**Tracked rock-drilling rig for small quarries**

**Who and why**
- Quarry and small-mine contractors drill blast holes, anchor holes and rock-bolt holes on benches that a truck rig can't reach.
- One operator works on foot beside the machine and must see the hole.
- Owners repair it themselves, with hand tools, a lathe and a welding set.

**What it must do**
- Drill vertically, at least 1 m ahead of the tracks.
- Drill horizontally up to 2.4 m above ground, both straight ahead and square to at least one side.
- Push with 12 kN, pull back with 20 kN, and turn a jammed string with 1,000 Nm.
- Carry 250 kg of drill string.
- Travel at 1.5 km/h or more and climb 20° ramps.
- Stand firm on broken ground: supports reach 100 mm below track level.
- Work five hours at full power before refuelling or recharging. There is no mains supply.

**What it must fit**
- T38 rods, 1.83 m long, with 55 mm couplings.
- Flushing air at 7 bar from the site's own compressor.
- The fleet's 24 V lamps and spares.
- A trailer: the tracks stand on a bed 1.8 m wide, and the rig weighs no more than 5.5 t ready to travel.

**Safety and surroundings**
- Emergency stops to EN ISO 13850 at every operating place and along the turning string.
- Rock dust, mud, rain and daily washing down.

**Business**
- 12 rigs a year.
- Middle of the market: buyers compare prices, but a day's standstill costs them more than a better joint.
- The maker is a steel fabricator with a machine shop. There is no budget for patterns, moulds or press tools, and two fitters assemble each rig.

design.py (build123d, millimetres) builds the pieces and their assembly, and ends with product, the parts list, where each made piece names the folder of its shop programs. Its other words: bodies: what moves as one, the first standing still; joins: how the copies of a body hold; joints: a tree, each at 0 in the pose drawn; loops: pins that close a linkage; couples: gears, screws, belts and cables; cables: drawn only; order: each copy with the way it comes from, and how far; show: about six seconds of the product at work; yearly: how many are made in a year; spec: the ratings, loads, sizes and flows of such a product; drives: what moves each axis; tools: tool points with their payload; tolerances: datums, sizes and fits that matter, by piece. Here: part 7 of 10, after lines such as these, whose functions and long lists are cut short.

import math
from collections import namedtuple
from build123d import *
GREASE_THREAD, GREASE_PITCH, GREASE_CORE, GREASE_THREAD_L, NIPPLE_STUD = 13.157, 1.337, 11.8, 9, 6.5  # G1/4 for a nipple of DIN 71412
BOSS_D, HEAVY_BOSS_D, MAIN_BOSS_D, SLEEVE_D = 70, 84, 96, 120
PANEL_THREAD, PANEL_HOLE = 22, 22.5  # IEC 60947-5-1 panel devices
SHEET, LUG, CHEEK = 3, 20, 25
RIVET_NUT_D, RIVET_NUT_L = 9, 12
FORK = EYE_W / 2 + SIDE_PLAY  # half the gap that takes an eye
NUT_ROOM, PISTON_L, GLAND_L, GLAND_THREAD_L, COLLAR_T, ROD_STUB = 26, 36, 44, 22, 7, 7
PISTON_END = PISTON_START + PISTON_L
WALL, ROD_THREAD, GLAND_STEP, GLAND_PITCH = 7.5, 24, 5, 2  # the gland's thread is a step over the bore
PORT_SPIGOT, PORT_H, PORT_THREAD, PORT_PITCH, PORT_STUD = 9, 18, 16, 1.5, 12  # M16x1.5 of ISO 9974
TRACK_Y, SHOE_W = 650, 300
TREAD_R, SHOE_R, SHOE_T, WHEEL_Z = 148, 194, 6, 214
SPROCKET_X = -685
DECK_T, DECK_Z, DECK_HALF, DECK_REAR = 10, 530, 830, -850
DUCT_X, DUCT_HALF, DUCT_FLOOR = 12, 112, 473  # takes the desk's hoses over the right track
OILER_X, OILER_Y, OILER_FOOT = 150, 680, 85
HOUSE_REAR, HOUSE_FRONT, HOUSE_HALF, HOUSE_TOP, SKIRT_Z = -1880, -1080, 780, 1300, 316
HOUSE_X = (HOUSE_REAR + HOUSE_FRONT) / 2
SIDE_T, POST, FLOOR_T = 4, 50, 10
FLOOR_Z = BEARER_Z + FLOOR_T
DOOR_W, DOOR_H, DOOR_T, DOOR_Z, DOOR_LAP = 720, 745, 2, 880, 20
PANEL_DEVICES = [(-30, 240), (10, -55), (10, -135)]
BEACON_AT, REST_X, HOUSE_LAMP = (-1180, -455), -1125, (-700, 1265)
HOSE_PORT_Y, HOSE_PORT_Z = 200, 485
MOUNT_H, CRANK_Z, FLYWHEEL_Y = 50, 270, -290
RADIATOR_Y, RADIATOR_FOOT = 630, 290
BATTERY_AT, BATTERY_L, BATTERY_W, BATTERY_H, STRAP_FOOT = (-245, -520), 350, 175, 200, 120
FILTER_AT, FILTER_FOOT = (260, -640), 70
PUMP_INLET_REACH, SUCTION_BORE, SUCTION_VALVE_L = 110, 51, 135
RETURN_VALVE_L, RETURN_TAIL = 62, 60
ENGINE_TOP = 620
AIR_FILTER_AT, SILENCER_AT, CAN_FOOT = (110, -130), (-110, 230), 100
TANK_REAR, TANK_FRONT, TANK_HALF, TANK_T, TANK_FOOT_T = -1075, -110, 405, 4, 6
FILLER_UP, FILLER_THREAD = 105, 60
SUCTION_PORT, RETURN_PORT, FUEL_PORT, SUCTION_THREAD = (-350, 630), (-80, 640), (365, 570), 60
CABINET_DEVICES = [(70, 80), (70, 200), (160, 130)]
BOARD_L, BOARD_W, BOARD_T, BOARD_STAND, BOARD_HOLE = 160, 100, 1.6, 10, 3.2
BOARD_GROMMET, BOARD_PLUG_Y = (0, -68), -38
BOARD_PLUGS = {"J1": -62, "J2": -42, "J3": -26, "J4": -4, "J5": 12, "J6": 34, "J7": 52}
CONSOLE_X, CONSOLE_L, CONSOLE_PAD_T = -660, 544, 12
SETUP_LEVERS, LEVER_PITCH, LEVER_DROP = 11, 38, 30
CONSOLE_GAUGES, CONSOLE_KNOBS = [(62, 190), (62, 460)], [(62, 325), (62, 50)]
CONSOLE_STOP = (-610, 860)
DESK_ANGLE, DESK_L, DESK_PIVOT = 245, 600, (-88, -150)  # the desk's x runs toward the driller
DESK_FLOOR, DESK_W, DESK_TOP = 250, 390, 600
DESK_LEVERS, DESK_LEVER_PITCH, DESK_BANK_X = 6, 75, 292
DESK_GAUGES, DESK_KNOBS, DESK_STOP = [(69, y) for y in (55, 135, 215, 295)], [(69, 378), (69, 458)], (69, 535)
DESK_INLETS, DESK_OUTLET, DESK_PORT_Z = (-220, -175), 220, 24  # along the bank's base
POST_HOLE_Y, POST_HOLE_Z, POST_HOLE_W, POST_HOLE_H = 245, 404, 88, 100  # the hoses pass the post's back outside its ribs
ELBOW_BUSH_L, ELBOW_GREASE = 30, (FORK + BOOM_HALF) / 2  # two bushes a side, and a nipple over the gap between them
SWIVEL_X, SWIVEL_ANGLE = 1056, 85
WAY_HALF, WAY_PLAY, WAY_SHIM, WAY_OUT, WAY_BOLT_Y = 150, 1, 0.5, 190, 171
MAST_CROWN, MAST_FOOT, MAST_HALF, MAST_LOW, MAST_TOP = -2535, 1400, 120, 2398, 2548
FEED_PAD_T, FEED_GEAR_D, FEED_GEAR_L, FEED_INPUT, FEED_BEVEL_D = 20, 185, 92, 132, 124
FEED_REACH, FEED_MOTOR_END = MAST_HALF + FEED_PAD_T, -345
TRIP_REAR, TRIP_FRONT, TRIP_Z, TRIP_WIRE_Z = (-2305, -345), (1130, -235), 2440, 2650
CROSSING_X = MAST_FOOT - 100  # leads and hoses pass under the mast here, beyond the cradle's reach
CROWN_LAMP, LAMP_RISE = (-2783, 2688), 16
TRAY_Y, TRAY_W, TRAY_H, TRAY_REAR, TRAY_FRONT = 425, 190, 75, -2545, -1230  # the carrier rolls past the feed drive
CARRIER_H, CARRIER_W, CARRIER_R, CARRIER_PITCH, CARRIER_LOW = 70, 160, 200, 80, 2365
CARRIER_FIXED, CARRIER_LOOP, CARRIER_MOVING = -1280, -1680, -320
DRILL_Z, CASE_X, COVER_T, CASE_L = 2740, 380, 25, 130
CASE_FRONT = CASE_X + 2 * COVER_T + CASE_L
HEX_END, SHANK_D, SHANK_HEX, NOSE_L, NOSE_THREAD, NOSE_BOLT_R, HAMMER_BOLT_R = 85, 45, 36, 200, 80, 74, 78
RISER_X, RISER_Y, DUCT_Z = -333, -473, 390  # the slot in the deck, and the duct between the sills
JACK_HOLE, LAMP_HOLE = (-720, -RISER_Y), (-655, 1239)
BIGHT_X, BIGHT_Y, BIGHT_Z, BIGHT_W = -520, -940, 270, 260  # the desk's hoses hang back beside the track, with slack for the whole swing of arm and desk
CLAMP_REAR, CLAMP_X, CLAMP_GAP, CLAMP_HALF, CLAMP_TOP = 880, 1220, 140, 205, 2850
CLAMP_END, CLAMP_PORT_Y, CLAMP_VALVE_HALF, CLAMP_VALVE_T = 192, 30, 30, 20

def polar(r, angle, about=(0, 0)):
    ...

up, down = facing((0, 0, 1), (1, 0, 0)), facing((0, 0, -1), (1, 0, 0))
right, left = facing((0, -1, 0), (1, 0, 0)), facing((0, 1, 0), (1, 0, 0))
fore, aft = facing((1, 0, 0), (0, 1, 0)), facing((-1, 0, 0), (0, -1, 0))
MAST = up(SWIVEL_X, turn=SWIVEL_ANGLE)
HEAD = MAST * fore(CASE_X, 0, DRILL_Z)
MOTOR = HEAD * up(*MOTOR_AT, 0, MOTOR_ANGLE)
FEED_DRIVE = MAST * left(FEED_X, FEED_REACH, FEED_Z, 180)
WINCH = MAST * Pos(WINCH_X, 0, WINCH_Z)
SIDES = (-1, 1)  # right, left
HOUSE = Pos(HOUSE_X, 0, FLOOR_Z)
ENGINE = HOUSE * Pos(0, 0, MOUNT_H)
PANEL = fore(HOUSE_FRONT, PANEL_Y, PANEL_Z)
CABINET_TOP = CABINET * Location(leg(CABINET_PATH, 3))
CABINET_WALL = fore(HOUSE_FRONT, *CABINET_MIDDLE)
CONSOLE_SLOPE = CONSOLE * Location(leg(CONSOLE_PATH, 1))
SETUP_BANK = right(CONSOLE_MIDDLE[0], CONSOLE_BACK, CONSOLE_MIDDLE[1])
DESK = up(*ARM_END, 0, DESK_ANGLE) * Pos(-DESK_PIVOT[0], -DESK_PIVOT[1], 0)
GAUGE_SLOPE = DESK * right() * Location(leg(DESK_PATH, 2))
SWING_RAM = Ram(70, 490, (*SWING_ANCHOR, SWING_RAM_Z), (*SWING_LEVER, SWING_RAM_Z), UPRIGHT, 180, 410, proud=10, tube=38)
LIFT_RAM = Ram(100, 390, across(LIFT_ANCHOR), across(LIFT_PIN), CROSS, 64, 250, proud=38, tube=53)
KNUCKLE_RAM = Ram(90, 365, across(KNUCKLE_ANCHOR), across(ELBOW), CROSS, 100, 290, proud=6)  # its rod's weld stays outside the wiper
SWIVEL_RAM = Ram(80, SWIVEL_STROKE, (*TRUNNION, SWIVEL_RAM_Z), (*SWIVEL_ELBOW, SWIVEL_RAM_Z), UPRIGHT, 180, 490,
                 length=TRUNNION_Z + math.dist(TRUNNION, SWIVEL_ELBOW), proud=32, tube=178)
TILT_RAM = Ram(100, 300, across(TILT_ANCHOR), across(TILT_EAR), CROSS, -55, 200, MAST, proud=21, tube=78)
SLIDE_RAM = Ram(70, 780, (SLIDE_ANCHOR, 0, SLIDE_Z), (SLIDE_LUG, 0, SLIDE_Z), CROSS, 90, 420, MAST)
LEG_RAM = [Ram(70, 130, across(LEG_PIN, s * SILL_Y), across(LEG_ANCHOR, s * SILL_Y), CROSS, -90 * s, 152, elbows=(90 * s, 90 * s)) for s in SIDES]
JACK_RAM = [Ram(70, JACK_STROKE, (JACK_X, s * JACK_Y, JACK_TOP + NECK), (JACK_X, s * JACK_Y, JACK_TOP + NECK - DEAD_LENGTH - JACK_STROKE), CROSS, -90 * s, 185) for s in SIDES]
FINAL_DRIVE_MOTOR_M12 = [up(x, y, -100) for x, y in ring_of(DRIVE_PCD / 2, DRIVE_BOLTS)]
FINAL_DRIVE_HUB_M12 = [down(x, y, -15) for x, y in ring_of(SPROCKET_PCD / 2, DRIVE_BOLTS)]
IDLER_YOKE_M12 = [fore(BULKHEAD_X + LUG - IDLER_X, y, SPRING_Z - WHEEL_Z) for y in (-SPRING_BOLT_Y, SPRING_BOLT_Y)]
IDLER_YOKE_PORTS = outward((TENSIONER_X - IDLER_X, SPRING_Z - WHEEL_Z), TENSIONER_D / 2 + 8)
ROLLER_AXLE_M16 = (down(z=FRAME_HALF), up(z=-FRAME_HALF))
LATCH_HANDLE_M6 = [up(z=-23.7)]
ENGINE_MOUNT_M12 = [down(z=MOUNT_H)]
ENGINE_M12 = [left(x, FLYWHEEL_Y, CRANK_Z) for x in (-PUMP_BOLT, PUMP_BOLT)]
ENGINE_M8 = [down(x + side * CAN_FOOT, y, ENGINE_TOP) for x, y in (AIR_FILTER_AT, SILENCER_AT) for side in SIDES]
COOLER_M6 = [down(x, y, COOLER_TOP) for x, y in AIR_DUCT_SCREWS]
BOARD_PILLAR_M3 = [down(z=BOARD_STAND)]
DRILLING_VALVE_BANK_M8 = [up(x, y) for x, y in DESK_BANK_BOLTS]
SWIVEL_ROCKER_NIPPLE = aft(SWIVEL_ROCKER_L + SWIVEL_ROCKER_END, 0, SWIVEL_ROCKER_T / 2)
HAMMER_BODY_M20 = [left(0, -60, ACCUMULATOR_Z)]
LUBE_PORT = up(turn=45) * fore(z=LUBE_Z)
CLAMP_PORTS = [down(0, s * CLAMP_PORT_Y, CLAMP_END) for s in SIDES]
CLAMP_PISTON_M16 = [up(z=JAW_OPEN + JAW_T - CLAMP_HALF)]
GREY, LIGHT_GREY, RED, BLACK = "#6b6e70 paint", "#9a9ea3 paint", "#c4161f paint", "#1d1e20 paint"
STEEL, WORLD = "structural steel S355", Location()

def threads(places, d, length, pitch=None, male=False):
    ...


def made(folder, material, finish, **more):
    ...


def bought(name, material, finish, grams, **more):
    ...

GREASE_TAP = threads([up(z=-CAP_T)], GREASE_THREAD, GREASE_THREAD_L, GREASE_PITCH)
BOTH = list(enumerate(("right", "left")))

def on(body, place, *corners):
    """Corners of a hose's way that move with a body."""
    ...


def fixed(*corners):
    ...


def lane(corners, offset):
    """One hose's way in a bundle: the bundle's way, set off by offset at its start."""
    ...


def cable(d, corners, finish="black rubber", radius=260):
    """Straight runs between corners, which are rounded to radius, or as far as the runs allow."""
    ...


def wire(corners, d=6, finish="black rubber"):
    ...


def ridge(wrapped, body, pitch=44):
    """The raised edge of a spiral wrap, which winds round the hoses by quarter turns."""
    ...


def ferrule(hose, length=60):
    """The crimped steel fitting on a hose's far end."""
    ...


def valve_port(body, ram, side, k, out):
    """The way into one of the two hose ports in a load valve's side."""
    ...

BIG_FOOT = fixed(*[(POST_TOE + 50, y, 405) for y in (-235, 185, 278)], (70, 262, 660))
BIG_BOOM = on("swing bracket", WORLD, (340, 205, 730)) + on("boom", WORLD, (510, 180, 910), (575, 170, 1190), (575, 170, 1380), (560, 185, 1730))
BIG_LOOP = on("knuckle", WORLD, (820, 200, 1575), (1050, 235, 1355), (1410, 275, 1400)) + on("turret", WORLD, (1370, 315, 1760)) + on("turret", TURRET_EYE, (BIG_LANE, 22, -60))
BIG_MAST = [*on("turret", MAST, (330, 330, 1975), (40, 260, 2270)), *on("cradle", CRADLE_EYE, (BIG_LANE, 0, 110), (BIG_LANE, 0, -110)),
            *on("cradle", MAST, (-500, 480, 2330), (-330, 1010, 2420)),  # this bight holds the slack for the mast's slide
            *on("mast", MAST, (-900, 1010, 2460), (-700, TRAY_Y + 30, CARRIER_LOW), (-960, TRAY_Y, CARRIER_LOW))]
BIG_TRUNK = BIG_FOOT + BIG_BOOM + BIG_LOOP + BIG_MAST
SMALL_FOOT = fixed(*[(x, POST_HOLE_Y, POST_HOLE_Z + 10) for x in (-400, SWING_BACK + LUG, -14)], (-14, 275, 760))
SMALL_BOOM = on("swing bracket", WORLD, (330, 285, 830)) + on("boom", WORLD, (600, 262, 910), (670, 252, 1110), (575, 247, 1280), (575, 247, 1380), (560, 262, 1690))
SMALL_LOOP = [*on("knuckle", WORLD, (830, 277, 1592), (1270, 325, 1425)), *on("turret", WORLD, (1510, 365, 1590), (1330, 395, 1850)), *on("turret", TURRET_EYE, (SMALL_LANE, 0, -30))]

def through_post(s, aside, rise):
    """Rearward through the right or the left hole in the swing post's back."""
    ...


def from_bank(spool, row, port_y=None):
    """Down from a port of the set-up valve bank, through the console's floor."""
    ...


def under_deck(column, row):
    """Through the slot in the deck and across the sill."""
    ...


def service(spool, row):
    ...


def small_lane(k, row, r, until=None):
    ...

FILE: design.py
def setup_hoses(row):
    """One of the two hoses from each spool of the set-up valve bank to its motor or cylinder."""
    step, swing_in = 18 * row, fixed((-430, -110 + 18 * row, 410))
    jack = [fixed((-800, s * 490, 686 - 19 * row)) + valve_port("frame", JACK_RAM[k], -s, row, 70) for k, s in enumerate(SIDES)]
    yield cable(14, from_bank(0, row) + fixed((-640, RISER_Y - 10 + 20 * row, 620)) + jack[0])
    yield cable(14, service(1, row) + fixed((-420, 0, 420 - step), (-560, 200, 380 - step), (JACK_HOLE[0] - 9 + step, 260, 475), (JACK_HOLE[0] - 9 + step, JACK_HOLE[1], 475),
                                            (JACK_HOLE[0] - 9 + step, JACK_HOLE[1], DECK_Z), (JACK_HOLE[0] - 9 + step, JACK_HOLE[1], 660)) + jack[1])
    for k, s in enumerate(SIDES):
        port = SPROCKET_X + 35 - 70 * row
        yield cable(18, service(2 + k, row) + fixed((-400, s * 170, 430 - step), (-580, s * 150, 350 - step), (port, s * 250, WHEEL_Z), (port, s * (TRACK_Y - 244), WHEEL_Z)))
        yield cable(14, service(5, row) + fixed((-330, s * 100 - 70, 400)) + through_post(s, step - 9, -39)[::-1] + fixed((130, s * (POST_HOLE_Y + step - 9), 350), (340, s * 275, 350 + step), (540, s * 275, 440 + step))
                    + on(f"{BOTH[k][1]} leg barrel", WORLD, (730, s * 300, 430 + step)) + valve_port(f"{BOTH[k][1]} leg barrel", LEG_RAM[k], s, row, 70))
    yield cable(14, from_bank(4, row) + fixed((-390 + step, -490, 550), (-330 + step, -600, 550)) + valve_port("swing barrel", SWING_RAM, 1, row, 60))
    yield cable(14, service(6, row) + swing_in + small_lane(0.5, row, 27, 3) + fixed((-20 + step, 300, 620), (200, 320, 580 + step)) + on("lift barrel", WORLD, (480, 200, 590 + step)) + valve_port("lift barrel", LIFT_RAM, -1, row, 90))
    yield cable(14, service(7, row) + swing_in + small_lane(2, row, 27, 4) + on("boom", WORLD, (230, 160 + step, 900)) + valve_port("knuckle barrel", KNUCKLE_RAM, -1, row, 150))
    yield cable(14, service(8, row) + swing_in + small_lane(0, row, 14, 9) + on("knuckle", WORLD, (640, 255 + step, 1740), (790, 170 + step, 2075), (490, -30 + step, 2110), (470, -110 + step, 1820))
                + valve_port("swivel barrel", SWIVEL_RAM, 1, row, 60))
    yield cable(14, service(9, row) + swing_in + small_lane(1, row, 14) + on("tilt barrel", MAST, (-190 - step, 230, 2170), (-190 - step, 70, 2232)) + valve_port("tilt barrel", TILT_RAM, 1, row, 48))
    yield cable(14, service(10, row) + swing_in + small_lane(2, row, 14) + on("slide barrel", MAST, (-120 - step, 220, 2190)) + valve_port("slide barrel", SLIDE_RAM, 1, row, 75))


SETUP_HOSES = [*setup_hoses(0), *setup_hoses(1), cable(44, SMALL_FOOT[-1:] + SMALL_BOOM + SMALL_LOOP)]  # the last is the bundle's sleeve

# From the desk the hoses hang in a bight, and cross the track in a duct, in two staggered layers.
CARRIER_RUN = [*on("mast", MAST, (TRAY_FRONT + 60, TRAY_Y, CARRIER_LOW + 4), *[(CARRIER_LOOP - CARRIER_R + 4, TRAY_Y, CARRIER_LOW + 4 + rise) for rise in (0, 2 * CARRIER_R)]),
               *on("carriage", MAST, (CARRIER_MOVING + 150, TRAY_Y, CARRIER_LOW + 4 + 2 * CARRIER_R))]


def desk_lane(aside, row):
    """Out of the desk's back, rearward into a slack bight in which the hoses lie one above the other, and through the duct."""
    aside, rise = aside + 13 * row, 18 * row - 9
    return (on("desk", DESK, *[(x, aside - 410, 347 + rise) for x in (70, 0, rise - 100)], (rise - 100, -DESK_L - 50, 320 - aside / 2))
            + fixed(*[(BIGHT_X + aside, y, BIGHT_Z - aside) for y in (BIGHT_Y - BIGHT_W - rise, BIGHT_Y + rise)])
            + fixed(*[(DUCT_X + aside, y, DUCT_FLOOR + 26 + rise) for y in (BIGHT_Y + rise, -DECK_HALF, -305)]))


def from_desk(spool, aside, row):
    """Out of the back of the drilling valve bank, and on to the chassis."""
    y = DESK_LEVER_PITCH * (spool - (DESK_LEVERS - 1) / 2) - DESK_L / 2
    return on("desk", DESK, *[(DESK_BANK_X - 50 - run, y, 330 + 34 * row) for run in (0, 60)]) + desk_lane(aside, row)


def big_lane(k, row, r=32):
    x, z = polar(r, 36 * k + 180 * row)
    return lane(BIG_TRUNK, (x, 0, z))


def to_mast(spool, aside, k, row):
    return from_desk(spool, aside, row) + big_lane(k, row)


def carried(aside):
    return lane(CARRIER_RUN, (*polar(aside, SWIVEL_ANGLE + 90), 0))


def drilling_hoses(row):
    """One of the two hoses from each spool of the drilling valve bank to hammer, rotation motor, feed, winch and clamp."""
    step, side = 24 * row, SIDES[row]
    port, crossing = CLAMP_HALF + CLAMP_END + CLAMP_VALVE_T / 2, CROSSING_X + 25 + step
    near, far = (on("mast", MAST, (CLAMP_X + CLAMP_VALVE_HALF, s * port, DRILL_Z + side * CLAMP_PORT_Y), (crossing, s * port, DRILL_Z + side * CLAMP_PORT_Y), (crossing, s * port, DRILL_Z - 150),
                    (crossing, s * (WAY_HALF + 40), MAST_TOP - 40), (crossing, s * (WAY_HALF + 40), MAST_LOW - 25)) for s in SIDES)
    hammer = [[(-40, TRAY_Y - 55, 2769), (-70, 280, 3020), (-40, 20, 2850), (CASE_X - 285, 20, 2812)], [(30, TRAY_Y - 27, 2769), (50, 270, 2890), (-10, -15, 2850), (CASE_X - 285, -20, 2812)]][row]
    yield cable(22, to_mast(0, -90, 0, row) + carried(-55 + 28 * row) + on("carriage", MAST, *hammer))
    yield cable(22, to_mast(1, -63, 2, row) + carried(27 + 28 * row) + on("carriage", MAST, (70 + step, TRAY_Y + 27 + step, 2775), (40 + step, 290, 2850 + step), (-60 + step, 130, 2850 + step), (-70 + step, -100, 2830))
                + on("carriage", MOTOR, *[(6, -side * 16, z) for z in (-300, -215)]))
    yield cable(18, to_mast(2, -38, 3, row) + on("mast", MAST, (-1120, 250, 2410), (-1220, 148 + step, 2430), (-1700, 148 + step, 2440))
                + on("mast", FEED_DRIVE, *[(FEED_MOTOR_END - run, -20, FEED_INPUT + 20 * side) for run in (110, 0)]))
    yield cable(18, to_mast(3, -15, 4, row)[:-1] + on("mast", WINCH, *[(x, 205 + step, 0) for x in (170, 46)]))
    yield cable(14, to_mast(4, 6, 1, row) + on("mast", MAST, (-1130, 290, 2395 + step), (-1130, 135, 2400 + step), (-880, 130, 2465 + step), (820, 130, 2465 + step), (1060, port, 2560 + step))
                + on("mast", MAST, *[(CLAMP_X - CLAMP_VALVE_HALF - run, port, DRILL_Z + side * CLAMP_PORT_Y) for run in (90, 0)]))
    yield cable(14, far + near[::-1], radius=70)


FLUSHING_X = CASE_FRONT + NOSE_L + 60
AIR_HOSE = [*fixed((OILER_X - 64, OILER_Y, 630), (-30, OILER_Y, 630), (-30, 430, 640), (150, 245, 690)), *BIG_TRUNK[len(BIG_FOOT):], *CARRIER_RUN,
            *on("carriage", MAST, (FLUSHING_X, TRAY_Y, 2769), (FLUSHING_X, 82, DRILL_Z))]
AIR_PILOT = from_desk(5, 27, 0)[:-1] + fixed((DUCT_X + 27, -290, DUCT_FLOOR + 17), (125, -160, 470), (125, 280, 470), (OILER_X, 280, 640), (OILER_X, OILER_Y - 130, 640))
LUBE_HOSE = on("carriage", MAST, (FLUSHING_X, 50, DRILL_Z + 28), (FLUSHING_X, 60, DRILL_Z + 130), (CASE_FRONT, 115, DRILL_Z + 115)) + on("carriage", HEAD * LUBE_PORT, (0, 0, 175), (0, 0, 82))
DRILLING_HOSES = [*drilling_hoses(0), *drilling_hoses(1), cable(28, AIR_HOSE), cable(10, AIR_PILOT, radius=60), cable(10, LUBE_HOSE, radius=40)]
HEAD_FERRULES = [ferrule(hose) for hose in DRILLING_HOSES if hose["d"] == 22]
LOOP_WRAP = cable(88, BIG_LOOP + BIG_MAST[:1])
SPIRAL_WRAPS = [LOOP_WRAP, ridge(LOOP_WRAP, "knuckle"), ridge(cable(88, BIG_LOOP), "turret"), cable(88, BIG_FOOT[-1:] + BIG_BOOM[:-1])]  # the one behind the boom is drawn smooth


def to_house(s, k):
    """Back along the duct, under the bearers, and into the house through the right or the left hole."""
    y, z = polar(27, 90 + 60 * (k - 1), (s * HOSE_PORT_Y, HOSE_PORT_Z - 3))
    return fixed((-560, y, DUCT_Z + 10), (-960, y, DUCT_Z + 10), (-1045, y, z), (HOUSE_FRONT - 30, y, z))


def pump_port(y, z, run=120):
    return on("frame", ENGINE, *[(54 + each, FLYWHEEL_Y - y, CRANK_Z + z) for each in (run, 0)])


def cooler_port(z):
    return fixed(*[(HOUSE_X + 255, RADIATOR_Y - 55 - run, z) for run in (110, 0)])


WINDOW = [through_post(-1, aside, rise) for aside, rise in ((-14, -12), (14, -12), (0, 14))]
FILTER_X, FILTER_Y, FILTER_Z = HOUSE_X + FILTER_AT[0], FILTER_AT[1], FLOOR_Z + 50


def bank_base(y):
    """Out of an inlet or the outlet in the base of the drilling valve bank."""
    return on("desk", DESK, *[(DESK_BANK_X - 65 - run, y - DESK_L / 2, DESK_FLOOR + SHEET + DESK_PORT_Z) for run in (0, 60)])


DESK_RETURN = bank_base(DESK_OUTLET) + desk_lane(76, 0)
SUPPLY_HOSES = [
    cable(SUCTION_BORE + 12, fixed((TANK_REAR - SUCTION_VALVE_L, *SUCTION_PORT), (HOUSE_X + PUMP_INLET_REACH, *SUCTION_PORT))),  # 1.3 m/s
    *[cable(22, bank_base(DESK_INLETS[row]) + desk_lane(45, row) + WINDOW[row] + to_house(-1, row) + fixed((-1215 - 30 * row, -250, 540), (-1215 - 30 * row, -265, 750)) + pump_port(90 + 120 * row, 35, 130 - 20 * row)) for row in (0, 1)],
    cable(18, from_bank(0, 0, -515) + under_deck(-1, 0) + fixed((-460, -200, 420)) + to_house(-1, 2) + fixed((-1290, -300, 520)) + pump_port(310, 0, 90)),
    cable(25, DESK_RETURN + WINDOW[2] + to_house(1, 2) + fixed((-1180, 240, 510)) + cooler_port(590)),
    cable(18, from_bank(10, 0, -515) + under_deck(SETUP_LEVERS, 0) + fixed((-260, -130, 430), (-400, 150, 420)) + to_house(1, 1) + fixed((-1170, 250, 590)) + cooler_port(640)),
    cable(32, cooler_port(1170)[::-1] + fixed((-1160, 300, 900), (-1160, -420, 860), (-1400, -480, 620), (-1400, FILTER_Y, FILTER_Z), (FILTER_X - 50, FILTER_Y, FILTER_Z))),
    cable(32, fixed((FILTER_X, FILTER_Y + 55, FILTER_Z), (FILTER_X, -430, FILTER_Z), (-1150, -300, 545)) + on("frame", aft(TANK_REAR, *RETURN_PORT), *[(RETURN_TAIL + run, 0, RETURN_VALVE_L) for run in (75, 0)])),
    cable(11, fixed((TANK_REAR + TANK_T, *FUEL_PORT), (-1150, *FUEL_PORT)) + on("frame", ENGINE, (300, 200, 360), (215, 200, 360))),
]
CAN_Z = ENGINE_TOP + 85
ENGINE_PIPES = [
    cable(40, on("frame", ENGINE, (AIR_FILTER_AT[0], AIR_FILTER_AT[1] + 160, CAN_Z), (125, 165, CAN_Z), (125, 165, 546))),  # intake
    cable(40, on("frame", ENGINE, (-125, -85, 546), (-125, -85, CAN_Z), (SILENCER_AT[0], SILENCER_AT[1] - 190, CAN_Z)), "grey steel"),  # exhaust
    cable(28, on("frame", ENGINE, (88, 300, 560), (88, 300, 665), (215, 440, 665), (215, RADIATOR_Y - 55, 650))),  # coolant, hot
    cable(28, on("frame", ENGINE, (-235, RADIATOR_Y - 55, 110), (-235, 280, 110), (-235, 230, 290), (-150, 230, 290))),  # coolant, cold
]


def from_board(plug):
    return on("frame", CABINET_WALL, *[(BOARD_PLUGS[plug] + 2.5, BOARD_PLUG_Y - run, BOARD_STAND + rise) for run, rise in ((5, 5), (70, 5), (70, 65))])


def into_house(k):
    """Through the hole under the relay board."""
    return on("frame", CABINET_WALL, *[(*polar(10, 45 * k, BOARD_GROMMET), z) for z in (80, 0, -45)])


def behind(body, place, length):
    """The way into the back of a panel device."""
    return on(body, place, (0, 0, -length - 35), (0, 0, -length))


KEY, RESET, CABINET_STOP = (behind("frame", CABINET_TOP * up(*at), length) for at, length in zip(CABINET_DEVICES, (45, 42, 36)))
MONITOR, MASTER, BREAKER = (behind("frame", PANEL * up(*at, DOOR_T), length) for at, length in zip(PANEL_DEVICES, (25, 45, 45)))
SETUP_STOP, DRILLING_STOP = behind("frame", aft(CONSOLE_X - SHEET, *CONSOLE_STOP), 36), behind("desk", GAUGE_SLOPE * up(*DESK_STOP), 36)
BEACON, STARTER = behind("frame", up(*BEACON_AT, HOUSE_TOP), 20), on("frame", ENGINE, (300, 40, 250), (255, 40, 250))
PLUS, MINUS = (on("frame", HOUSE, *[(BATTERY_AT[0], BATTERY_AT[1] + y, BATTERY_H + z) for z in (top, 110)]) for y, top in ((-105, 22), (135, 18)))
GAUGE_LINES = [
    *[wire(behind("frame", CONSOLE_SLOPE * up(*at), length)[::-1] + on("frame", SETUP_BANK, *[(LEVER_PITCH * spool, 20, SHEET + z) for z in (150, 120)]), 5)
      for at, length, spool in zip(CONSOLE_GAUGES + CONSOLE_KNOBS, (30, 30, 50, 50), (-2, 5, 1, -5))],
    *[wire(behind("desk", GAUGE_SLOPE * up(*at), 30)[::-1] + on("desk", DESK, *[(DESK_BANK_X - 50 - run, DESK_LEVER_PITCH * (2.5 - k) - DESK_L / 2, 420) for run in (40, 0)]), 5)
      for k, at in enumerate(DESK_GAUGES)],
    *[wire(behind("desk", GAUGE_SLOPE * up(*at), 50)[::-1] + on("desk", DESK, *[(DESK_BANK_X - 50 - run, DESK_LEVER_PITCH * (spool - 2.5) - DESK_L / 2, 395) for run in (40, 0)]), 5)
      for at, spool in zip(DESK_KNOBS, (2, 0))],  # pilot lines of the feed's and the hammer's regulators
]
MAST_LOOM = on("mast", MAST, (-1080, 270, 2400), (-1080, 160, 2425))
WIRES = [
    wire(PLUS + fixed((-1600, -700, 900), (-1220, -600, 880)) + MASTER, 12, "red rubber"),
    wire(MASTER[::-1] + fixed((-1190, -400, 780)) + STARTER, 12, "red rubber"),
    wire(MINUS + on("frame", ENGINE, (-270, -220, CRANK_Z), (-200, -220, CRANK_Z)), 12),
    wire(MASTER[::-1] + BREAKER, 6, "red rubber"),
    wire(BREAKER[::-1] + fixed((-1130, -400, 1000), (-1130, 450, 1000)) + into_house(7)[::-1] + KEY, 6, "red rubber"),
    wire(KEY[::-1] + into_house(0) + fixed((-1130, 420, 800)) + STARTER, 8),  # two cores: earth, and the starter's solenoid
    wire(from_board("J1") + KEY),
    wire(from_board("J2") + CABINET_STOP),
    wire(from_board("J3") + RESET),
    wire(CABINET_STOP[::-1] + into_house(1) + fixed((-1125, 300, 620)) + to_house(1, -0.6)[::-1] + fixed((-440, 0, 410)) + under_deck(-1, 1)[::-1] + fixed((-560, -500, 670), (-575, -515, 730), (-585, -590, 770)) + SETUP_STOP),
    wire(SETUP_STOP[::-1] + fixed((-595, -610, 760), (-260, -510, 730), (-215, -480, 670)) + under_deck(SETUP_LEVERS, 1) + fixed((-260, -200, 440)) + through_post(-1, 24, 24)[-2::-1] + desk_lane(74, 1)[::-1] + DRILLING_STOP),
    cable(6, DRILLING_STOP[::-1] + desk_lane(83, 1) + big_lane(0.5, 0, 18) + MAST_LOOM
         + on("mast", MAST, (-900, 126, 2445), (CROSSING_X, 126, 2445), (CROSSING_X, 165, 2440), (CROSSING_X, 165, 2388), (CROSSING_X, -165, 2388), (CROSSING_X, -165, 2440), (CROSSING_X, -126, 2445),
              (1165, -126, 2445), (1165, TRIP_FRONT[1], 2445), (1140, TRIP_FRONT[1], 2425), (1080, TRIP_FRONT[1], 2440), (1080, TRIP_FRONT[1], TRIP_WIRE_Z - 18))),
    wire(from_board("J4") + into_house(2) + fixed((-1125, 400, 1150), (-1200, -370, 1150)) + on("frame", ENGINE, (0, FLYWHEEL_Y - 85, 520), (0, FLYWHEEL_Y - 85, CRANK_Z + 130))),
    wire(from_board("J5") + into_house(3) + fixed((-1150, 330, 900)) + on("frame", ENGINE, (215, 330, 400))),
    wire(from_board("J6") + into_house(4) + fixed((-1120, 500, 1225), (-1120, LAMP_HOLE[0], 1230), (-1090, *LAMP_HOLE), (-1050, *LAMP_HOLE), (-1045, HOUSE_LAMP[0] + 26, HOUSE_LAMP[1] - 12)), 5),
    cable(6, from_board("J6") + into_house(5) + fixed((-1135, 300, 620)) + to_house(1, -1)[::-1] + through_post(-1, -24, 24)[::-1] + big_lane(0.5, 1, 18) + MAST_LOOM
         + on("mast", MAST, (-1200, 126, 2420), (-2260, 126, 2412), (-2310, 135, 2380), (-2560, 135, 2380), (-2752, 130, 2595), (-2752, -67, 2595), (-2705, -67, 2595), (-2705, -67, CROWN_LAMP[1] + LAMP_RISE - 62))),
    wire(from_board("J7") + into_house(6) + fixed((-1130, 500, 1210), (-1160, -380, 1210)) + BEACON),
    wire(BEACON[::-1] + fixed((-1170, -560, 1130)) + MONITOR),
    wire(MONITOR[::-1] + fixed((-1250, -300, 1060)) + on("frame", ENGINE, (0, -220, 520), (0, -140, 520)), 8),  # oil pressure and coolant senders
    wire(MONITOR[::-1] + fixed((FILTER_X, FILTER_Y, 920), (FILTER_X, FILTER_Y, FLOOR_Z + 320))),
]


product = {
    "name": "Tracked mine and quarry drilling rig",
    "yearly": 12,
    "pieces": {
        "Track frame side": made("track_frame_side", STEEL, BLACK),
        "Track frame roof": made("track_frame_roof", "mild steel S235", BLACK),
        "Chain slide": made("chain_slide", STEEL, BLACK),
        "Track bulkhead": made("track_bulkhead", STEEL, BLACK),
        "Drive plate": made("drive_plate", STEEL, BLACK),
        "Drive tie": made("drive_tie", STEEL, BLACK),
        "Drive rib": made("drive_rib", STEEL, BLACK),
        "Drive gusset": made("drive_gusset", STEEL, BLACK),
        "Track chain": bought("steel track group, 40 links of 101.6 pitch, 300 mm triple-grouser shoes", "steel", "#3c3c44 steel", 170000),
        "Final drive motor": bought("track final drive, two-speed axial piston motor 32/16 cc, 45:1 planetary with spring brake, 6 kNm", "cast iron", BLACK, 27000, threads=threads(FINAL_DRIVE_MOTOR_M12, 12, 15)),
        "Final drive hub": bought("track final drive, two-speed axial piston motor 32/16 cc, 45:1 planetary with spring brake, 6 kNm", "cast iron", BLACK, 21000, threads=threads(FINAL_DRIVE_HUB_M12, 12, 20)),
        "Track sprocket": bought("track sprocket, 21 teeth, 101.6 pitch, induction hardened", "steel", BLACK, 15000),
        "Idler wheel": bought("track idler with yoke, recoil spring and grease tensioner", "cast steel", BLACK, 29000),
        "Idler yoke": bought("track idler with yoke, recoil spring and grease tensioner", "steel", BLACK, 29000, threads=threads(IDLER_YOKE_M12, 12, 22)
                             + threads([port * down() for port in IDLER_YOKE_PORTS], PORT_THREAD, PORT_STUD + 4, PORT_PITCH)),
        "Tensioner valve": bought("track adjuster fill and release valve M16x1.5 with grease nipple", "steel", "zinc steel", 55, threads=threads([down()], PORT_THREAD, PORT_STUD, PORT_PITCH, male=True)),
        "Roller axle": bought("track roller 100 mm, sealed for life", "steel", BLACK, 2000, threads=threads(ROLLER_AXLE_M16, 16, 26)),
        "Roller shell": bought("track roller 100 mm, sealed for life", "steel", BLACK, 8200),
        "Sill": made("sill", STEEL, GREY),
        "Axle beam": made("axle_beam", STEEL, BLACK),
        "Deck bearer": made("deck_bearer", STEEL, GREY),
        "Fender bearer": made("fender_bearer", STEEL, GREY),
        "Cross bar": made("cross_bar", STEEL, GREY),
        "Bearer packer": made("bearer_packer", STEEL, GREY),
        "Hose duct": made("hose_duct", STEEL, GREY),
        "Cross tube": made("cross_tube", STEEL, GREY),
        "Deck": made("deck", STEEL, GREY),
        "Deck edge": made("deck_edge", STEEL, GREY),
        "Sill end": made("sill_end", STEEL, GREY),
        "Leg bracket": made("leg_bracket", STEEL, GREY),
        "Jack shelf": made("jack_shelf", STEEL, GREY),
        "Post back": made("post_back", STEEL, GREY),
        "Post lug": made("post_lug", STEEL, GREY),
        "Post rib": made("post_rib", STEEL, GREY),
        "Post sole": made("post_sole", STEEL, GREY),
        "Anchor lug": made("anchor_lug", STEEL, GREY),
        "Anchor web": made("anchor_web", STEEL, GREY),
        "Anchor gusset": made("anchor_gusset", STEEL, GREY),
        "Arm web": made("arm_web", STEEL, GREY),
        "Post foot": made("post_foot", STEEL, GREY),
        "Arm lug": made("arm_lug", STEEL, GREY),
        "Console post": made("console_post", STEEL, GREY),
        "Post cap": made("post_cap", STEEL, GREY),
        "Leg side": made("leg_side", STEEL, GREY),
        "Leg web": made("leg_web", STEEL, GREY),
        "Leg tube": made("leg_tube", STEEL, GREY),
        "Pad sole": made("pad_sole", "mild steel S235", RED),
        "Pad ear": made("pad_ear", STEEL, RED),
        "Jack flange": made("jack_flange", STEEL, RED),
        "Jack foot": made("jack_foot", STEEL, RED),
        "House floor": made("house_floor", STEEL, GREY),
        "House side": made("house_side", STEEL, GREY),
        "House belly": made("house_belly", "mild steel S235", GREY),
        "House front": made("house_front", STEEL, GREY),
        "House rear": made("house_rear", STEEL, GREY),
        "House post": made("house_post", STEEL, GREY),
        "Roof rail": made("roof_rail", STEEL, GREY),
        "Roof": made("roof", STEEL, GREY),
        "Mast rest": made("mast_rest", STEEL, GREY),
        "Door": made("door", "steel DC01", RED),
        "Cooler door": made("cooler_door", "steel DC01", RED),
        "Rivet nut": bought("knurled rivet nut M6, flush head", "steel", "zinc steel", 3.3, threads=threads([down()], 6, RIVET_NUT_L, 1)),
        "Hinge leaf": bought("weld-on torque hinge 60 mm with stop, 6 Nm, stainless", "stainless steel 304", "stainless steel", 95),
        "Hinge strap": bought("weld-on torque hinge 60 mm with stop, 6 Nm, stainless", "stainless steel 304", "stainless steel", 160),
        "Latch housing": bought("quarter-turn door latch with T-handle", "zinc", "chrome", 170, threads=threads([down()], PANEL_THREAD, 16, 1.5, male=True)),
        "Latch handle": bought("quarter-turn door latch with T-handle", "steel", "black plastic", 90, threads=threads(LATCH_HANDLE_M6, 6, 14)),
        "Latch cam": made("latch_cam", STEEL, "zinc steel"),
        "Latch keeper": made("latch_keeper", STEEL, GREY),
        "Front panel": made("front_panel", "steel DC01", RED),
        "Engine monitor": bought("engine monitor 24 V with hour meter and voltmeter", "ABS", "black plastic", 350, threads=threads([down()], PANEL_THREAD, 14, 1.5, male=True)),
        "Master switch": bought("battery master switch 24 V 250 A, lockable", "PA6", "red plastic", 90, threads=threads([down()], PANEL_THREAD, 14, 1.5, male=True)),
        "Circuit breaker": bought("panel circuit breaker 24 V 25 A, push to reset, sealed", "PA6", "black plastic", 45, threads=threads([down()], PANEL_THREAD, 14, 1.5, male=True)),
        "Panel nut": bought("panel nut M22x1.5", "brass", "nickel", 13, threads=threads([up()], PANEL_THREAD, 6, 1.5)),
        "Beacon base": bought("amber LED beacon 24 V 12 W", "PA6", "black plastic", 260, threads=threads([down()], PANEL_THREAD, 14, 1.5, male=True)),
        "Beacon lens": bought("amber LED beacon 24 V 12 W", "PC", "#e8960f plastic", 93),
        "House lamp": bought("LED work lamp 24 V 9 W", "aluminium", "aluminium", 260, threads=threads([down()], 6, 10, 1, male=True)),
        "Wire grommet": bought("grommet for a 12 mm hole in 3 mm sheet", "rubber NBR", "black rubber", 0.7),
        "Loom grommet": bought("grommet for a 40 mm hole in 3 mm sheet", "rubber NBR", "black rubber", 3.9),
        "Port grommet": bought("grommet for a 64 mm hole in 3 mm sheet", "rubber NBR", "black rubber", 6.3),
        "Hose grommet": bought("grommet for a 110 mm hole in 3 mm sheet", "rubber NBR", "black rubber", 11),
        "Engine mount": bought("rubber engine mount 75 x 50, M10 stud and M12 tapped hole", "steel and rubber", "black rubber", 620, threads=threads([down()], 10, FLOOR_T, 1.5, male=True) + threads(ENGINE_MOUNT_M12, 12, 20)),
        "Engine": bought("diesel engine, 4 cylinders, 48 kW, 24 V starter and alternator, SAE 4 housing with SAE B pump drive", "cast iron", "#30343a paint", 255000, threads=threads(ENGINE_M12, 12, 25) + threads(ENGINE_M8, 8, 14)),
        "Pump stack": bought("triple gear pump 28 + 25 + 19 cc, 280 bar, SAE B flange, 2 in common inlet, with 24 V unloading valve", "cast iron", "#30343a paint", 26000),
        "Cooler": bought("radiator and oil cooler pack, 200 L/min", "aluminium", BLACK, 38000, threads=threads(COOLER_M6, 6, 12)),
        "Air duct": made("air_duct", "steel DC01", BLACK),
        "Air duct top": made("air_duct_top", "steel DC01", BLACK),
        "Door seal": bought("self-adhesive EPDM sponge strip 16 x 8, joined to a frame", "foam", "black rubber", 45),
        "Air filter": bought("dry air filter 140 mm with bracket", "steel", BLACK, 2600),
        "Silencer": bought("exhaust silencer 140 mm with tail pipe", "steel", "grey steel", 6500),
        "Battery": bought("starter battery 24 V 60 Ah", "lead and PP", "black plastic", 30000),
        "Battery fuse": bought("battery pole clamp with fuse 32 V 300 A", "brass", "red plastic", 160),
        "Battery strap": made("battery_strap", "mild steel S235", "zinc steel"),
        "Battery stop": made("battery_stop", STEEL, GREY),
        "Return filter": bought("hydraulic return filter 200 L/min, 10 micron, with clogging switch", "aluminium", "aluminium", 5200),
        "Line oiler": bought("air line oiler 2.5 L for rock drills, with oil-piloted air valve", "cast iron", RED, 9500),
        "Tank floor": made("tank_floor", STEEL, GREY),
        "Tank top": made("tank_top", "mild steel S235", LIGHT_GREY),
        "Tank side": made("tank_side", STEEL, GREY),
        "Fuel side": made("fuel_side", STEEL, GREY),
        "Tank back": made("tank_back", STEEL, GREY),
        "Tank divider": made("tank_divider", STEEL, GREY),
        "Filler neck": made("filler_neck", STEEL, GREY, threads=threads([down(z=12)], FILLER_THREAD - 12, 12 + TANK_T, 2)),
        "Suction socket": made("suction_socket", STEEL, GREY, threads=threads([down(z=12)], SUCTION_THREAD, 12 + TANK_T, 2)),
        "Suction valve": bought("tank shut-off ball valve DN50 with 125 micron strainer, M60x2 stud and hose tail", "steel", "zinc steel", 3900, threads=threads([down()], SUCTION_THREAD, 16, 2, male=True)),
        "Return valve": bought("check valve DN32, 200 L/min, opens at 0.5 bar, M48x2 stud and swivel elbow with hose tail", "steel", "zinc steel", 950,
                               threads=threads([down()], FILLER_THREAD - 12, 16, 2, male=True)),
        "Tank baffle": made("tank_baffle", STEEL, GREY),
        "Fuel bend": bought("butt-weld elbow 90 degrees, 60.3 x 2.9, EN 10253-2", "mild steel S235", GREY, 490),
        "Drain plug": bought("magnetic drain plug M16x1.5 with sealing ring", "steel", "zinc steel", 40, threads=threads([down()], PORT_THREAD, PORT_STUD, PORT_PITCH, male=True)),
        "Level gauge": bought("fluid level gauge, 254 between bolts, for oil and diesel", "PA6", "clear", 190),
        "Banjo bolt": bought("banjo bolt M16x1.5 with sealing rings", "steel", "zinc steel", 60, threads=threads([down(z=-20)], PORT_THREAD, PORT_STUD, PORT_PITCH, male=True)),
        "Hand hole ring": made("hand_hole_ring", STEEL, LIGHT_GREY),
        "Hand hole gasket": bought("flat gasket 190 x 130 x 2, six holes", "rubber NBR", "black rubber", 36),
        "Hand hole cover": made("hand_hole_cover", STEEL, LIGHT_GREY),
        "Filler cap": bought("vented filler cap M48x2", "PA6", "black plastic", 110, threads=threads([down()], FILLER_THREAD - 12, 12, 2, male=True)),
        "Console pad": made("console_pad", STEEL, GREY),
        "Cabinet shell": made("cabinet_shell", "mild steel S235", RED),
        "Cabinet end": made("cabinet_end", "steel DC01", RED),
        "Cabinet lid end": made("cabinet_lid_end", "steel DC01", RED),
        "Cabinet lid": made("cabinet_lid", "steel DC01", RED),
        "Cabinet back": made("cabinet_back", STEEL, RED),
        "Relay board": made("relay_board", "FR4", "green paint"),
        "Board pillar": bought("hexagon standoff M3 x 10, male and female", "brass", "nickel", 2.2, threads=threads([down()], 3, 6, 0.5, male=True) + threads(BOARD_PILLAR_M3, 3, 6)),
        "Key switch": bought("engine key switch 22 mm, off-run-start, 24 V 30 A", "zinc", "chrome", 70, threads=threads([down()], PANEL_THREAD, 14, 1.5, male=True)),
        "Reset button": bought("panel push button 22 mm, 1 NO, 24 V", "PA6", "black plastic", 35, threads=threads([down()], PANEL_THREAD, 14, 1.5, male=True)),
        "Stop button": bought("mushroom-head stop switch for a 22 mm hole, IP67, twist release, 2 NC, 24 V 3 A", "PA6", "red plastic", 60, threads=threads([down()], PANEL_THREAD, 14, 1.5, male=True)),
        "Control knob": bought("pressure control valve with knob, panel mounting, 250 bar", "steel", "black plastic", 420, threads=threads([down()], PANEL_THREAD, 14, 1.5, male=True)),
        "Gauge case": bought("pressure gauge 63 mm, 400 bar, glycerine filled, panel mounting", "stainless steel 304", "stainless steel", 190, threads=threads([down()], PANEL_THREAD, 14, 1.5, male=True)),
        "Gauge dial": bought("pressure gauge 63 mm, 400 bar, glycerine filled, panel mounting", "aluminium", "white paint", 15),
        "Console shell": made("console_shell", "mild steel S235", RED),
        "Console front end": made("console_front_end", "steel DC01", RED),
        "Console rear end": made("console_rear_end", "steel DC01", RED),
        "Console back": made("console_back", "steel DC01", RED),
        "Fascia": made("fascia", "steel DC01", "#c9ccce paint"),
        "Set-up valve bank": bought("sectional directional valve, 11 spools with levers, 60 L/min, relief 250 bar, port reliefs", "cast iron", BLACK, 27000),
        "Console rail": made("console_rail", "mild steel S235", "zinc steel"),
        "Rail bar": made("rail_bar", "mild steel S235", "zinc steel"),
        "Arm sleeve": made("arm_sleeve", STEEL, GREY),
        "Arm side": made("arm_side", STEEL, GREY),
        "Arm flange": made("arm_flange", STEEL, GREY),
        "Friction washer": made("friction_washer", "acetal (POM)", "white plastic"),
        "Disc spring": bought("disc spring DIN 2093 C63, 63 x 31 x 1.8, 4.2 kN", "spring steel", "blackened steel", 33),
        "Lock pin": bought("ball lock pin 10 x 35 with button handle", "stainless steel 304", "stainless steel", 80),
        "Desk shell": made("desk_shell", "mild steel S235", RED),
        "Desk pan": made("desk_pan", "mild steel S235", RED),
        "Desk end": made("desk_end", "steel DC01", RED),
        "Desk cover": made("desk_cover", "steel DC01", RED),
        "Desk hood": made("desk_hood", STEEL, RED),
        "Hood end": made("hood_end", "steel DC01", RED),
        "Desk lug": made("desk_lug", STEEL, RED),
        "Desk top lug": made("desk_top_lug", STEEL, RED),
        "Desk spine": made("desk_spine", STEEL, RED),
        "Lever plate": made("lever_plate", "steel DC01", "#c9ccce paint"),
        "Drilling valve bank": bought("sectional directional valve, 6 spools with levers, two inlets, 140 L/min, relief 200 bar, piloted regulators for feed and hammer", "cast iron", BLACK, 31000, threads=threads(DRILLING_VALVE_BANK_M8, 8, 14)),
        "Desk rail": made("desk_rail", "mild steel S235", "zinc steel"),
        "Desk stay": made("desk_stay", "mild steel S235", "zinc steel"),
        "Desk rail bar": made("desk_rail_bar", "mild steel S235", "zinc steel"),
        "Swing sleeve": made("swing_sleeve", STEEL, GREY),
        "Thrust ring": made("thrust_ring", "phosphor bronze", "bronze"),
        "Swing cheek": made("swing_cheek", STEEL, GREY),
        "Swing web": made("swing_web", STEEL, GREY),
        "Swing rib": made("swing_rib", STEEL, GREY),
        "Swing lever": made("swing_lever", STEEL, GREY),
        "Lever web": made("lever_web", STEEL, GREY),
        "Cheek boss": made("cheek_boss", STEEL, GREY),
        "Idler boss": made("idler_boss", STEEL, GREY),
        "Boom side": made("boom_side", STEEL, GREY),
        "Hose eye": made("hose_eye", STEEL, GREY),
        "Boom web": made("boom_web", STEEL, GREY),
        "Boom tube": made("boom_tube", STEEL, GREY),
        "Rocker tube": made("rocker_tube", STEEL, GREY),
        "Boom boss": made("boom_boss", STEEL, GREY),
        "Rocker": made("rocker", STEEL, GREY),
        "Rocker tie": made("rocker_tie", "mild steel S235", GREY),
        "Link plate": made("link_plate", STEEL, GREY),
        "Link tube": made("link_tube", STEEL, GREY),
        "Leg spacer": made("leg_spacer", STEEL, "zinc steel"),
        "Link spacer": made("link_spacer", STEEL, GREY, threads=threads([aft(HEAVY_BOSS_D / 2, 0, ELBOW_GREASE - FORK)], GREASE_THREAD, GREASE_THREAD_L, GREASE_PITCH)),
        "Knuckle cheek": made("knuckle_cheek", STEEL, GREY),
        "Knuckle front": made("knuckle_front", STEEL, GREY),
        "Housing plate": made("housing_plate", STEEL, GREY),
        "Housing wall": made("housing_wall", "mild steel S235", GREY),
        "Housing web": made("housing_web", STEEL, GREY),
        "Swivel sleeve": made("swivel_sleeve", STEEL, GREY),
        "Swivel rocker": made("swivel_rocker", STEEL, GREY, threads=threads([SWIVEL_ROCKER_NIPPLE], GREASE_THREAD, GREASE_THREAD_L, GREASE_PITCH)),
        "Swivel rocker tube": made("swivel_rocker_tube", STEEL, GREY),
        "Swivel link": made("swivel_link", STEEL, GREY),
        "Swivel link tube": made("swivel_link_tube", STEEL, GREY),
        "Trunnion block": made("trunnion_block", STEEL, RED),
        "Trunnion pin": made("trunnion_pin", "alloy steel 42CrMo4", "zinc steel", threads=GREASE_TAP),
        "Turret plate": made("turret_plate", STEEL, GREY),
        "Turret back": made("turret_back", STEEL, GREY),
        "Turret cheek": made("turret_cheek", STEEL, GREY),
        "Turret tube": made("turret_tube", STEEL, GREY),
        "Cradle side": made("cradle_side", STEEL, GREY),
        "Cradle top": made("cradle_top", STEEL, GREY),
        "Cradle rib": made("cradle_rib", STEEL, GREY),
        "Tilt boss": made("tilt_boss", STEEL, GREY),
        "Cradle boss": made("cradle_boss", STEEL, GREY),

        "Slide strip": made("slide_strip", "phosphor bronze", GREY),
        "Slide spacer": made("slide_spacer", STEEL, GREY),
        "Slide side pad": made("slide_side_pad", "acetal (POM)", "white plastic"),
        "Slide shim": made("slide_shim", "steel DC01", "steel"),
        "Slide retainer": made("slide_retainer", STEEL, GREY),
        "Mast bottom": made("mast_bottom", STEEL, GREY),
        "Mast side": made("mast_side", STEEL, GREY),
        "Mast top": made("mast_top", STEEL, GREY),
        "Mast rail": made("mast_rail", STEEL, GREY),
        "Chain guide": made("chain_guide", STEEL, GREY),
        "Mast crown end": made("mast_crown_end", STEEL, GREY),
        "Mast foot end": made("mast_foot_end", STEEL, GREY),
        "Carriage stop": made("carriage_stop", STEEL, GREY),
        "Slide lug": made("slide_lug", STEEL, GREY),
        "Feed bearing boss": made("feed_bearing_boss", STEEL, GREY),
        "Feed drive pad": made("feed_drive_pad", STEEL, GREY),
        "Rear trip bracket": made("rear_trip_bracket", STEEL, GREY),
        "Front trip bracket": made("front_trip_bracket", STEEL, GREY),
        "Trip switch": bought("rope pull stop switch, 2 NC, with stud M10", "zinc", "grey paint", 380, threads=threads([down(z=-LUG)], 10, 12, 1.5, male=True)),
        "Trip spring": bought("trip wire tensioning spring with stud M10", "steel", BLACK, 120, threads=threads([down(z=-LUG)], 10, 12, 1.5, male=True)),
        "Nut M10": {"bought": "ISO4032 M10"},
        "Feed drive": bought("hydraulic feed drive, orbital motor 80 cc with spring brake and right-angle planetary gearbox 9:1, 1700 Nm, splined shaft 8 x 42 x 48", "cast iron", GREY, 38000),
        "Feed drive shaft": bought("hydraulic feed drive, orbital motor 80 cc with spring brake and right-angle planetary gearbox 9:1, 1700 Nm, splined shaft 8 x 42 x 48", "steel", "steel", 3700),
        "Feed sprocket": bought("duplex sprocket 16B-2, 17 teeth, spline 8 x 42 x 48, hardened teeth", "steel", "steel", 3900),
        "Feed spacer": made("feed_spacer", STEEL, "zinc steel"),
        "Feed bearing inner": bought("ball bearing 6208-2RS, 40 x 80 x 18", "steel", "steel", 240),
        "Feed bearing outer": bought("ball bearing 6208-2RS, 40 x 80 x 18", "steel", "steel", 290),
        "Feed idler": bought("duplex idler sprocket 16B-2, 17 teeth, bore 44, hardened teeth", "steel", "steel", 4000),
        "Feed chain": bought("roller chain 16B-2, duplex, 297 pitches with a turnbuckle link and two connecting links", "steel", "dark grey steel", 41000),
        "Crown flange": made("crown_flange", STEEL, RED),
        "Crown cheek": made("crown_cheek", STEEL, RED),
        "Crown back": made("crown_back", STEEL, RED),
        "Crown rib": made("crown_rib", STEEL, RED),
        "Hook stop": made("hook_stop", STEEL, RED),
        "Stop tie": made("stop_tie", "mild steel S235", RED),
        "Rope keeper": made("rope_keeper", "mild steel S235", RED),
        "Top sheave": made("top_sheave", "steel C45", "steel"),
        "Lower sheave": made("lower_sheave", "steel C45", "steel"),
        "Crown lamp": bought("halogen work lamp 24 V 70 W, round rubber housing", "rubber and glass", "black plastic", 650),
        "Lamp bracket": bought("halogen work lamp 24 V 70 W, round rubber housing", "steel", "zinc steel", 370),
        "Winch frame": bought("hydraulic winch 8 kN with orbital motor, planetary gear, spring brake, grooved drum and 25 m of 8 mm rope", "steel", RED, 27000),
        "Winch drum": bought("hydraulic winch 8 kN with orbital motor, planetary gear, spring brake, grooved drum and 25 m of 8 mm rope", "steel", "#2b2f2b steel", 26000),
        "Hook weight": bought("overhaul weight with clevis hook, 1 t", "cast iron", GREY, 2000),
        "Hook": bought("overhaul weight with clevis hook, 1 t", "steel", RED, 660),
        "Hose tray": made("hose_tray", "mild steel S235", RED),
        "Tray arm": made("tray_arm", "mild steel S235", RED),
        "Carrier shelf": made("carrier_shelf", "mild steel S235", RED),
        "Shelf arm": made("shelf_arm", STEEL, RED),
        "Shelf foot": made("shelf_foot", STEEL, RED),
        "Hose carrier": bought("steel link hose carrier, pitch 80, radius 200, 160 wide", "zinc-plated steel", "#6f8a86 steel", 19000),
        "Nut M8": {"bought": "ISO4032 M8"},
        "Carriage plate": made("carriage_plate", STEEL, RED),
        "Wear pad": made("wear_pad", "acetal (POM)", "white plastic"),
        "Pad sleeve": bought("steel spacer 6.4 x 8.8 x 4", "steel", "zinc steel", 0.88),
        "Carriage spacer": made("carriage_spacer", STEEL, RED),
        "Carriage side pad": made("carriage_side_pad", "acetal (POM)", "white plastic"),
        "Carriage shim": made("carriage_shim", "steel DC01", "steel"),
        "Carriage retainer": made("carriage_retainer", "phosphor bronze", RED),
        "Nut M12": {"bought": "ISO4032 M12"},
        "Chain anchor": made("chain_anchor", STEEL, RED),
        "Guide plate": made("guide_plate", STEEL, RED),
        "Guide box": made("guide_box", STEEL, RED),
        "Rear case cover": made("rear_case_cover", STEEL, RED),
        "Gear case": made("gear_case", STEEL, RED),
        "Head sole": made("head_sole", STEEL, RED),
        "Head dowel": made("head_dowel", "alloy steel 42CrMo4", "steel"),
        "Front case cover": made("front_case_cover", STEEL, RED),
        "Case dowel": {"bought": "ISO2338 10x36"},
        "Spindle gear": made("spindle_gear", "case-hardening steel 16MnCr5", "steel"),
        "Driver": made("driver", "phosphor bronze", "bronze"),
        "Thrust sleeve": made("thrust_sleeve", "case-hardening steel 16MnCr5", "steel"),
        "Guide bush": made("guide_bush", "phosphor bronze", "bronze"),
        "Pinion": made("pinion", "case-hardening steel 16MnCr5", "steel"),
        "Spindle cone": bought("taper roller bearing 32013, 65 x 100 x 23", "steel", "steel", 430),
        "Spindle cup": bought("taper roller bearing 32013, 65 x 100 x 23", "steel", "steel", 240),
        "Spindle seal": bought("radial shaft seal 65 x 80 x 8 for pressure, 10 bar", "rubber NBR", "black rubber", 28),
        "Rotation motor": bought("orbital hydraulic motor 160 cc, 465 Nm, SAE A flange", "cast iron", RED, 11500),
        "Pinion bearing": bought("drawn cup needle bearing BK4520, 45 x 52 x 20, closed end", "steel", "steel", 72),
        "Rotation motor shaft": bought("orbital hydraulic motor 160 cc, 465 Nm, SAE A flange", "steel", "steel", 1300),
        "Hammer body": bought("hydraulic percussion cylinder of a rock drill, 12 kW, 55 Hz, 180 bar", "steel", RED, 42000, threads=threads(HAMMER_BODY_M20, 20, 16)),
        "Hammer piston": bought("hydraulic percussion cylinder of a rock drill, 12 kW, 55 Hz, 180 bar", "steel", "steel", 4300),
        "Accumulator": bought("diaphragm accumulator 0.16 L, 210 bar, M20 stud", "steel", BLACK, 1500, threads=threads([down()], 20, 14, 2.5, male=True)),
        "Shank": bought("shank adapter T38, 36 mm hexagon drive, carburised", "steel", "dark grey steel", 7500),
        "Nose": made("nose", "alloy steel 42CrMo4", RED, threads=threads([down(z=NOSE_L)], NOSE_THREAD, 34, 2, male=True)),
        "Nose shim": made("nose_shim", "steel DC01", "steel"),
        "Flushing head": bought("flushing head for a 45 mm shank, M80x2, with seals and G3/4 inlet", "steel", RED, 15000, threads=threads([up()], NOSE_THREAD, 40, 2) + threads([right(0, 82, 100)], 26.441, 16, 1.814)),
        "Clamp base": made("clamp_base", STEEL, RED),
        "Clamp wall": made("clamp_wall", STEEL, RED),
        "Rod guide": made("rod_guide", "case-hardening steel 16MnCr5", RED),
        "Clamp side": made("clamp_side", STEEL, RED),
        "Clamp gusset": made("clamp_gusset", STEEL, RED),
        "Foot plate": made("foot_plate", STEEL, RED),
        "Clamp cylinder": bought("flange-mounted hydraulic clamping cylinder 100/50 x 52, 200 bar", "steel", RED, 13500, threads=threads(CLAMP_PORTS, PORT_THREAD, PORT_STUD + 4, PORT_PITCH)),
        "Clamp valve": bought("double pilot-operated check valve, leak-free, 30 L/min, 350 bar, for banjo mounting on a cylinder, with through ports", "steel", "zinc steel", 800),
        "Clamp piston": bought("flange-mounted hydraulic clamping cylinder 100/50 x 52, 200 bar", "steel", "chrome", 4650, threads=threads(CLAMP_PISTON_M16, 16, 26)),
        "Jaw": made("jaw", "alloy steel 42CrMo4", "steel"),
        "Jaw screw": {"bought": "ISO4762 M16x40"},
        "Board screw": {"bought": "ISO4762 M3x6"},
        "Cylinder eye": made("cylinder_eye", STEEL, RED),
        "Heavy eye": made("heavy_eye", STEEL, RED),
        "Piston O-ring": bought("static O-ring seal 23 x 3", "rubber NBR", "black rubber", 0.78),
        "Port boss": made("port_boss", STEEL, RED, threads=threads([down(z=PORT_H)], PORT_THREAD, 14.5, PORT_PITCH)),
        "Piston nut": {"bought": "ISO4032 M24"},
        "Swing stop tube": made("swing_stop_tube", STEEL, "steel"),
        "Lift stop tube": made("lift_stop_tube", STEEL, "steel"),
        "Swivel stop tube": made("swivel_stop_tube", STEEL, "steel"),
        "Tilt stop tube": made("tilt_stop_tube", STEEL, "steel"),
        "Valve pad": made("valve_pad", STEEL, RED, threads=threads([down(z=PORT_H)], PORT_THREAD, PORT_H, PORT_PITCH)),
        "Load valve": bought("double counterbalance valve 60 L/min, 350 bar, for piping, with mounting stud M16x1.5", "steel", "zinc steel", 1050, threads=threads([down()], PORT_THREAD, PORT_STUD, PORT_PITCH, male=True)),
        "Port elbow": bought("banjo elbow M16x1.5 for 12 mm pipe", "steel", "zinc steel", 130, threads=threads([down()], PORT_THREAD, PORT_STUD, PORT_PITCH, male=True)),
        "Barrel 70x490": made("barrel_70x490", STEEL, RED, threads=threads([down(z=PISTON_END + SWING_RAM.stroke + GLAND_L)], SWING_RAM.bore + GLAND_STEP, GLAND_THREAD_L, GLAND_PITCH)),
        "Rod 40x490": made("rod_40x490", "alloy steel 42CrMo4", "chrome", threads=threads([up(z=-NUT_ROOM)], ROD_THREAD, NUT_ROOM + 3, male=True)),
        "Barrel 100x390": made("barrel_100x390", STEEL, RED, threads=threads([down(z=PISTON_END + LIFT_RAM.stroke + GLAND_L)], LIFT_RAM.bore + GLAND_STEP, GLAND_THREAD_L, GLAND_PITCH)),
        "Rod 56x390": made("rod_56x390", "alloy steel 42CrMo4", "chrome", threads=threads([up(z=-NUT_ROOM)], ROD_THREAD, NUT_ROOM + 3, male=True)),
        "Barrel 90x365": made("barrel_90x365", STEEL, RED, threads=threads([down(z=PISTON_END + KNUCKLE_RAM.stroke + GLAND_L)], KNUCKLE_RAM.bore + GLAND_STEP, GLAND_THREAD_L, GLAND_PITCH)),
        "Rod 50x365": made("rod_50x365", "alloy steel 42CrMo4", "chrome", threads=threads([up(z=-NUT_ROOM)], ROD_THREAD, NUT_ROOM + 3, male=True)),
        "Barrel 80x660": made("barrel_80x660", STEEL, RED, threads=threads([down(z=PISTON_END + SWIVEL_RAM.stroke + GLAND_L)], SWIVEL_RAM.bore + GLAND_STEP, GLAND_THREAD_L, GLAND_PITCH)),
        "Rod 40x660": made("rod_40x660", "alloy steel 42CrMo4", "chrome", threads=threads([up(z=-NUT_ROOM)], ROD_THREAD, NUT_ROOM + 3, male=True)),
        "Barrel 100x300": made("barrel_100x300", STEEL, RED, threads=threads([down(z=PISTON_END + TILT_RAM.stroke + GLAND_L)], TILT_RAM.bore + GLAND_STEP, GLAND_THREAD_L, GLAND_PITCH)),
        "Rod 56x300": made("rod_56x300", "alloy steel 42CrMo4", "chrome", threads=threads([up(z=-NUT_ROOM)], ROD_THREAD, NUT_ROOM + 3, male=True)),
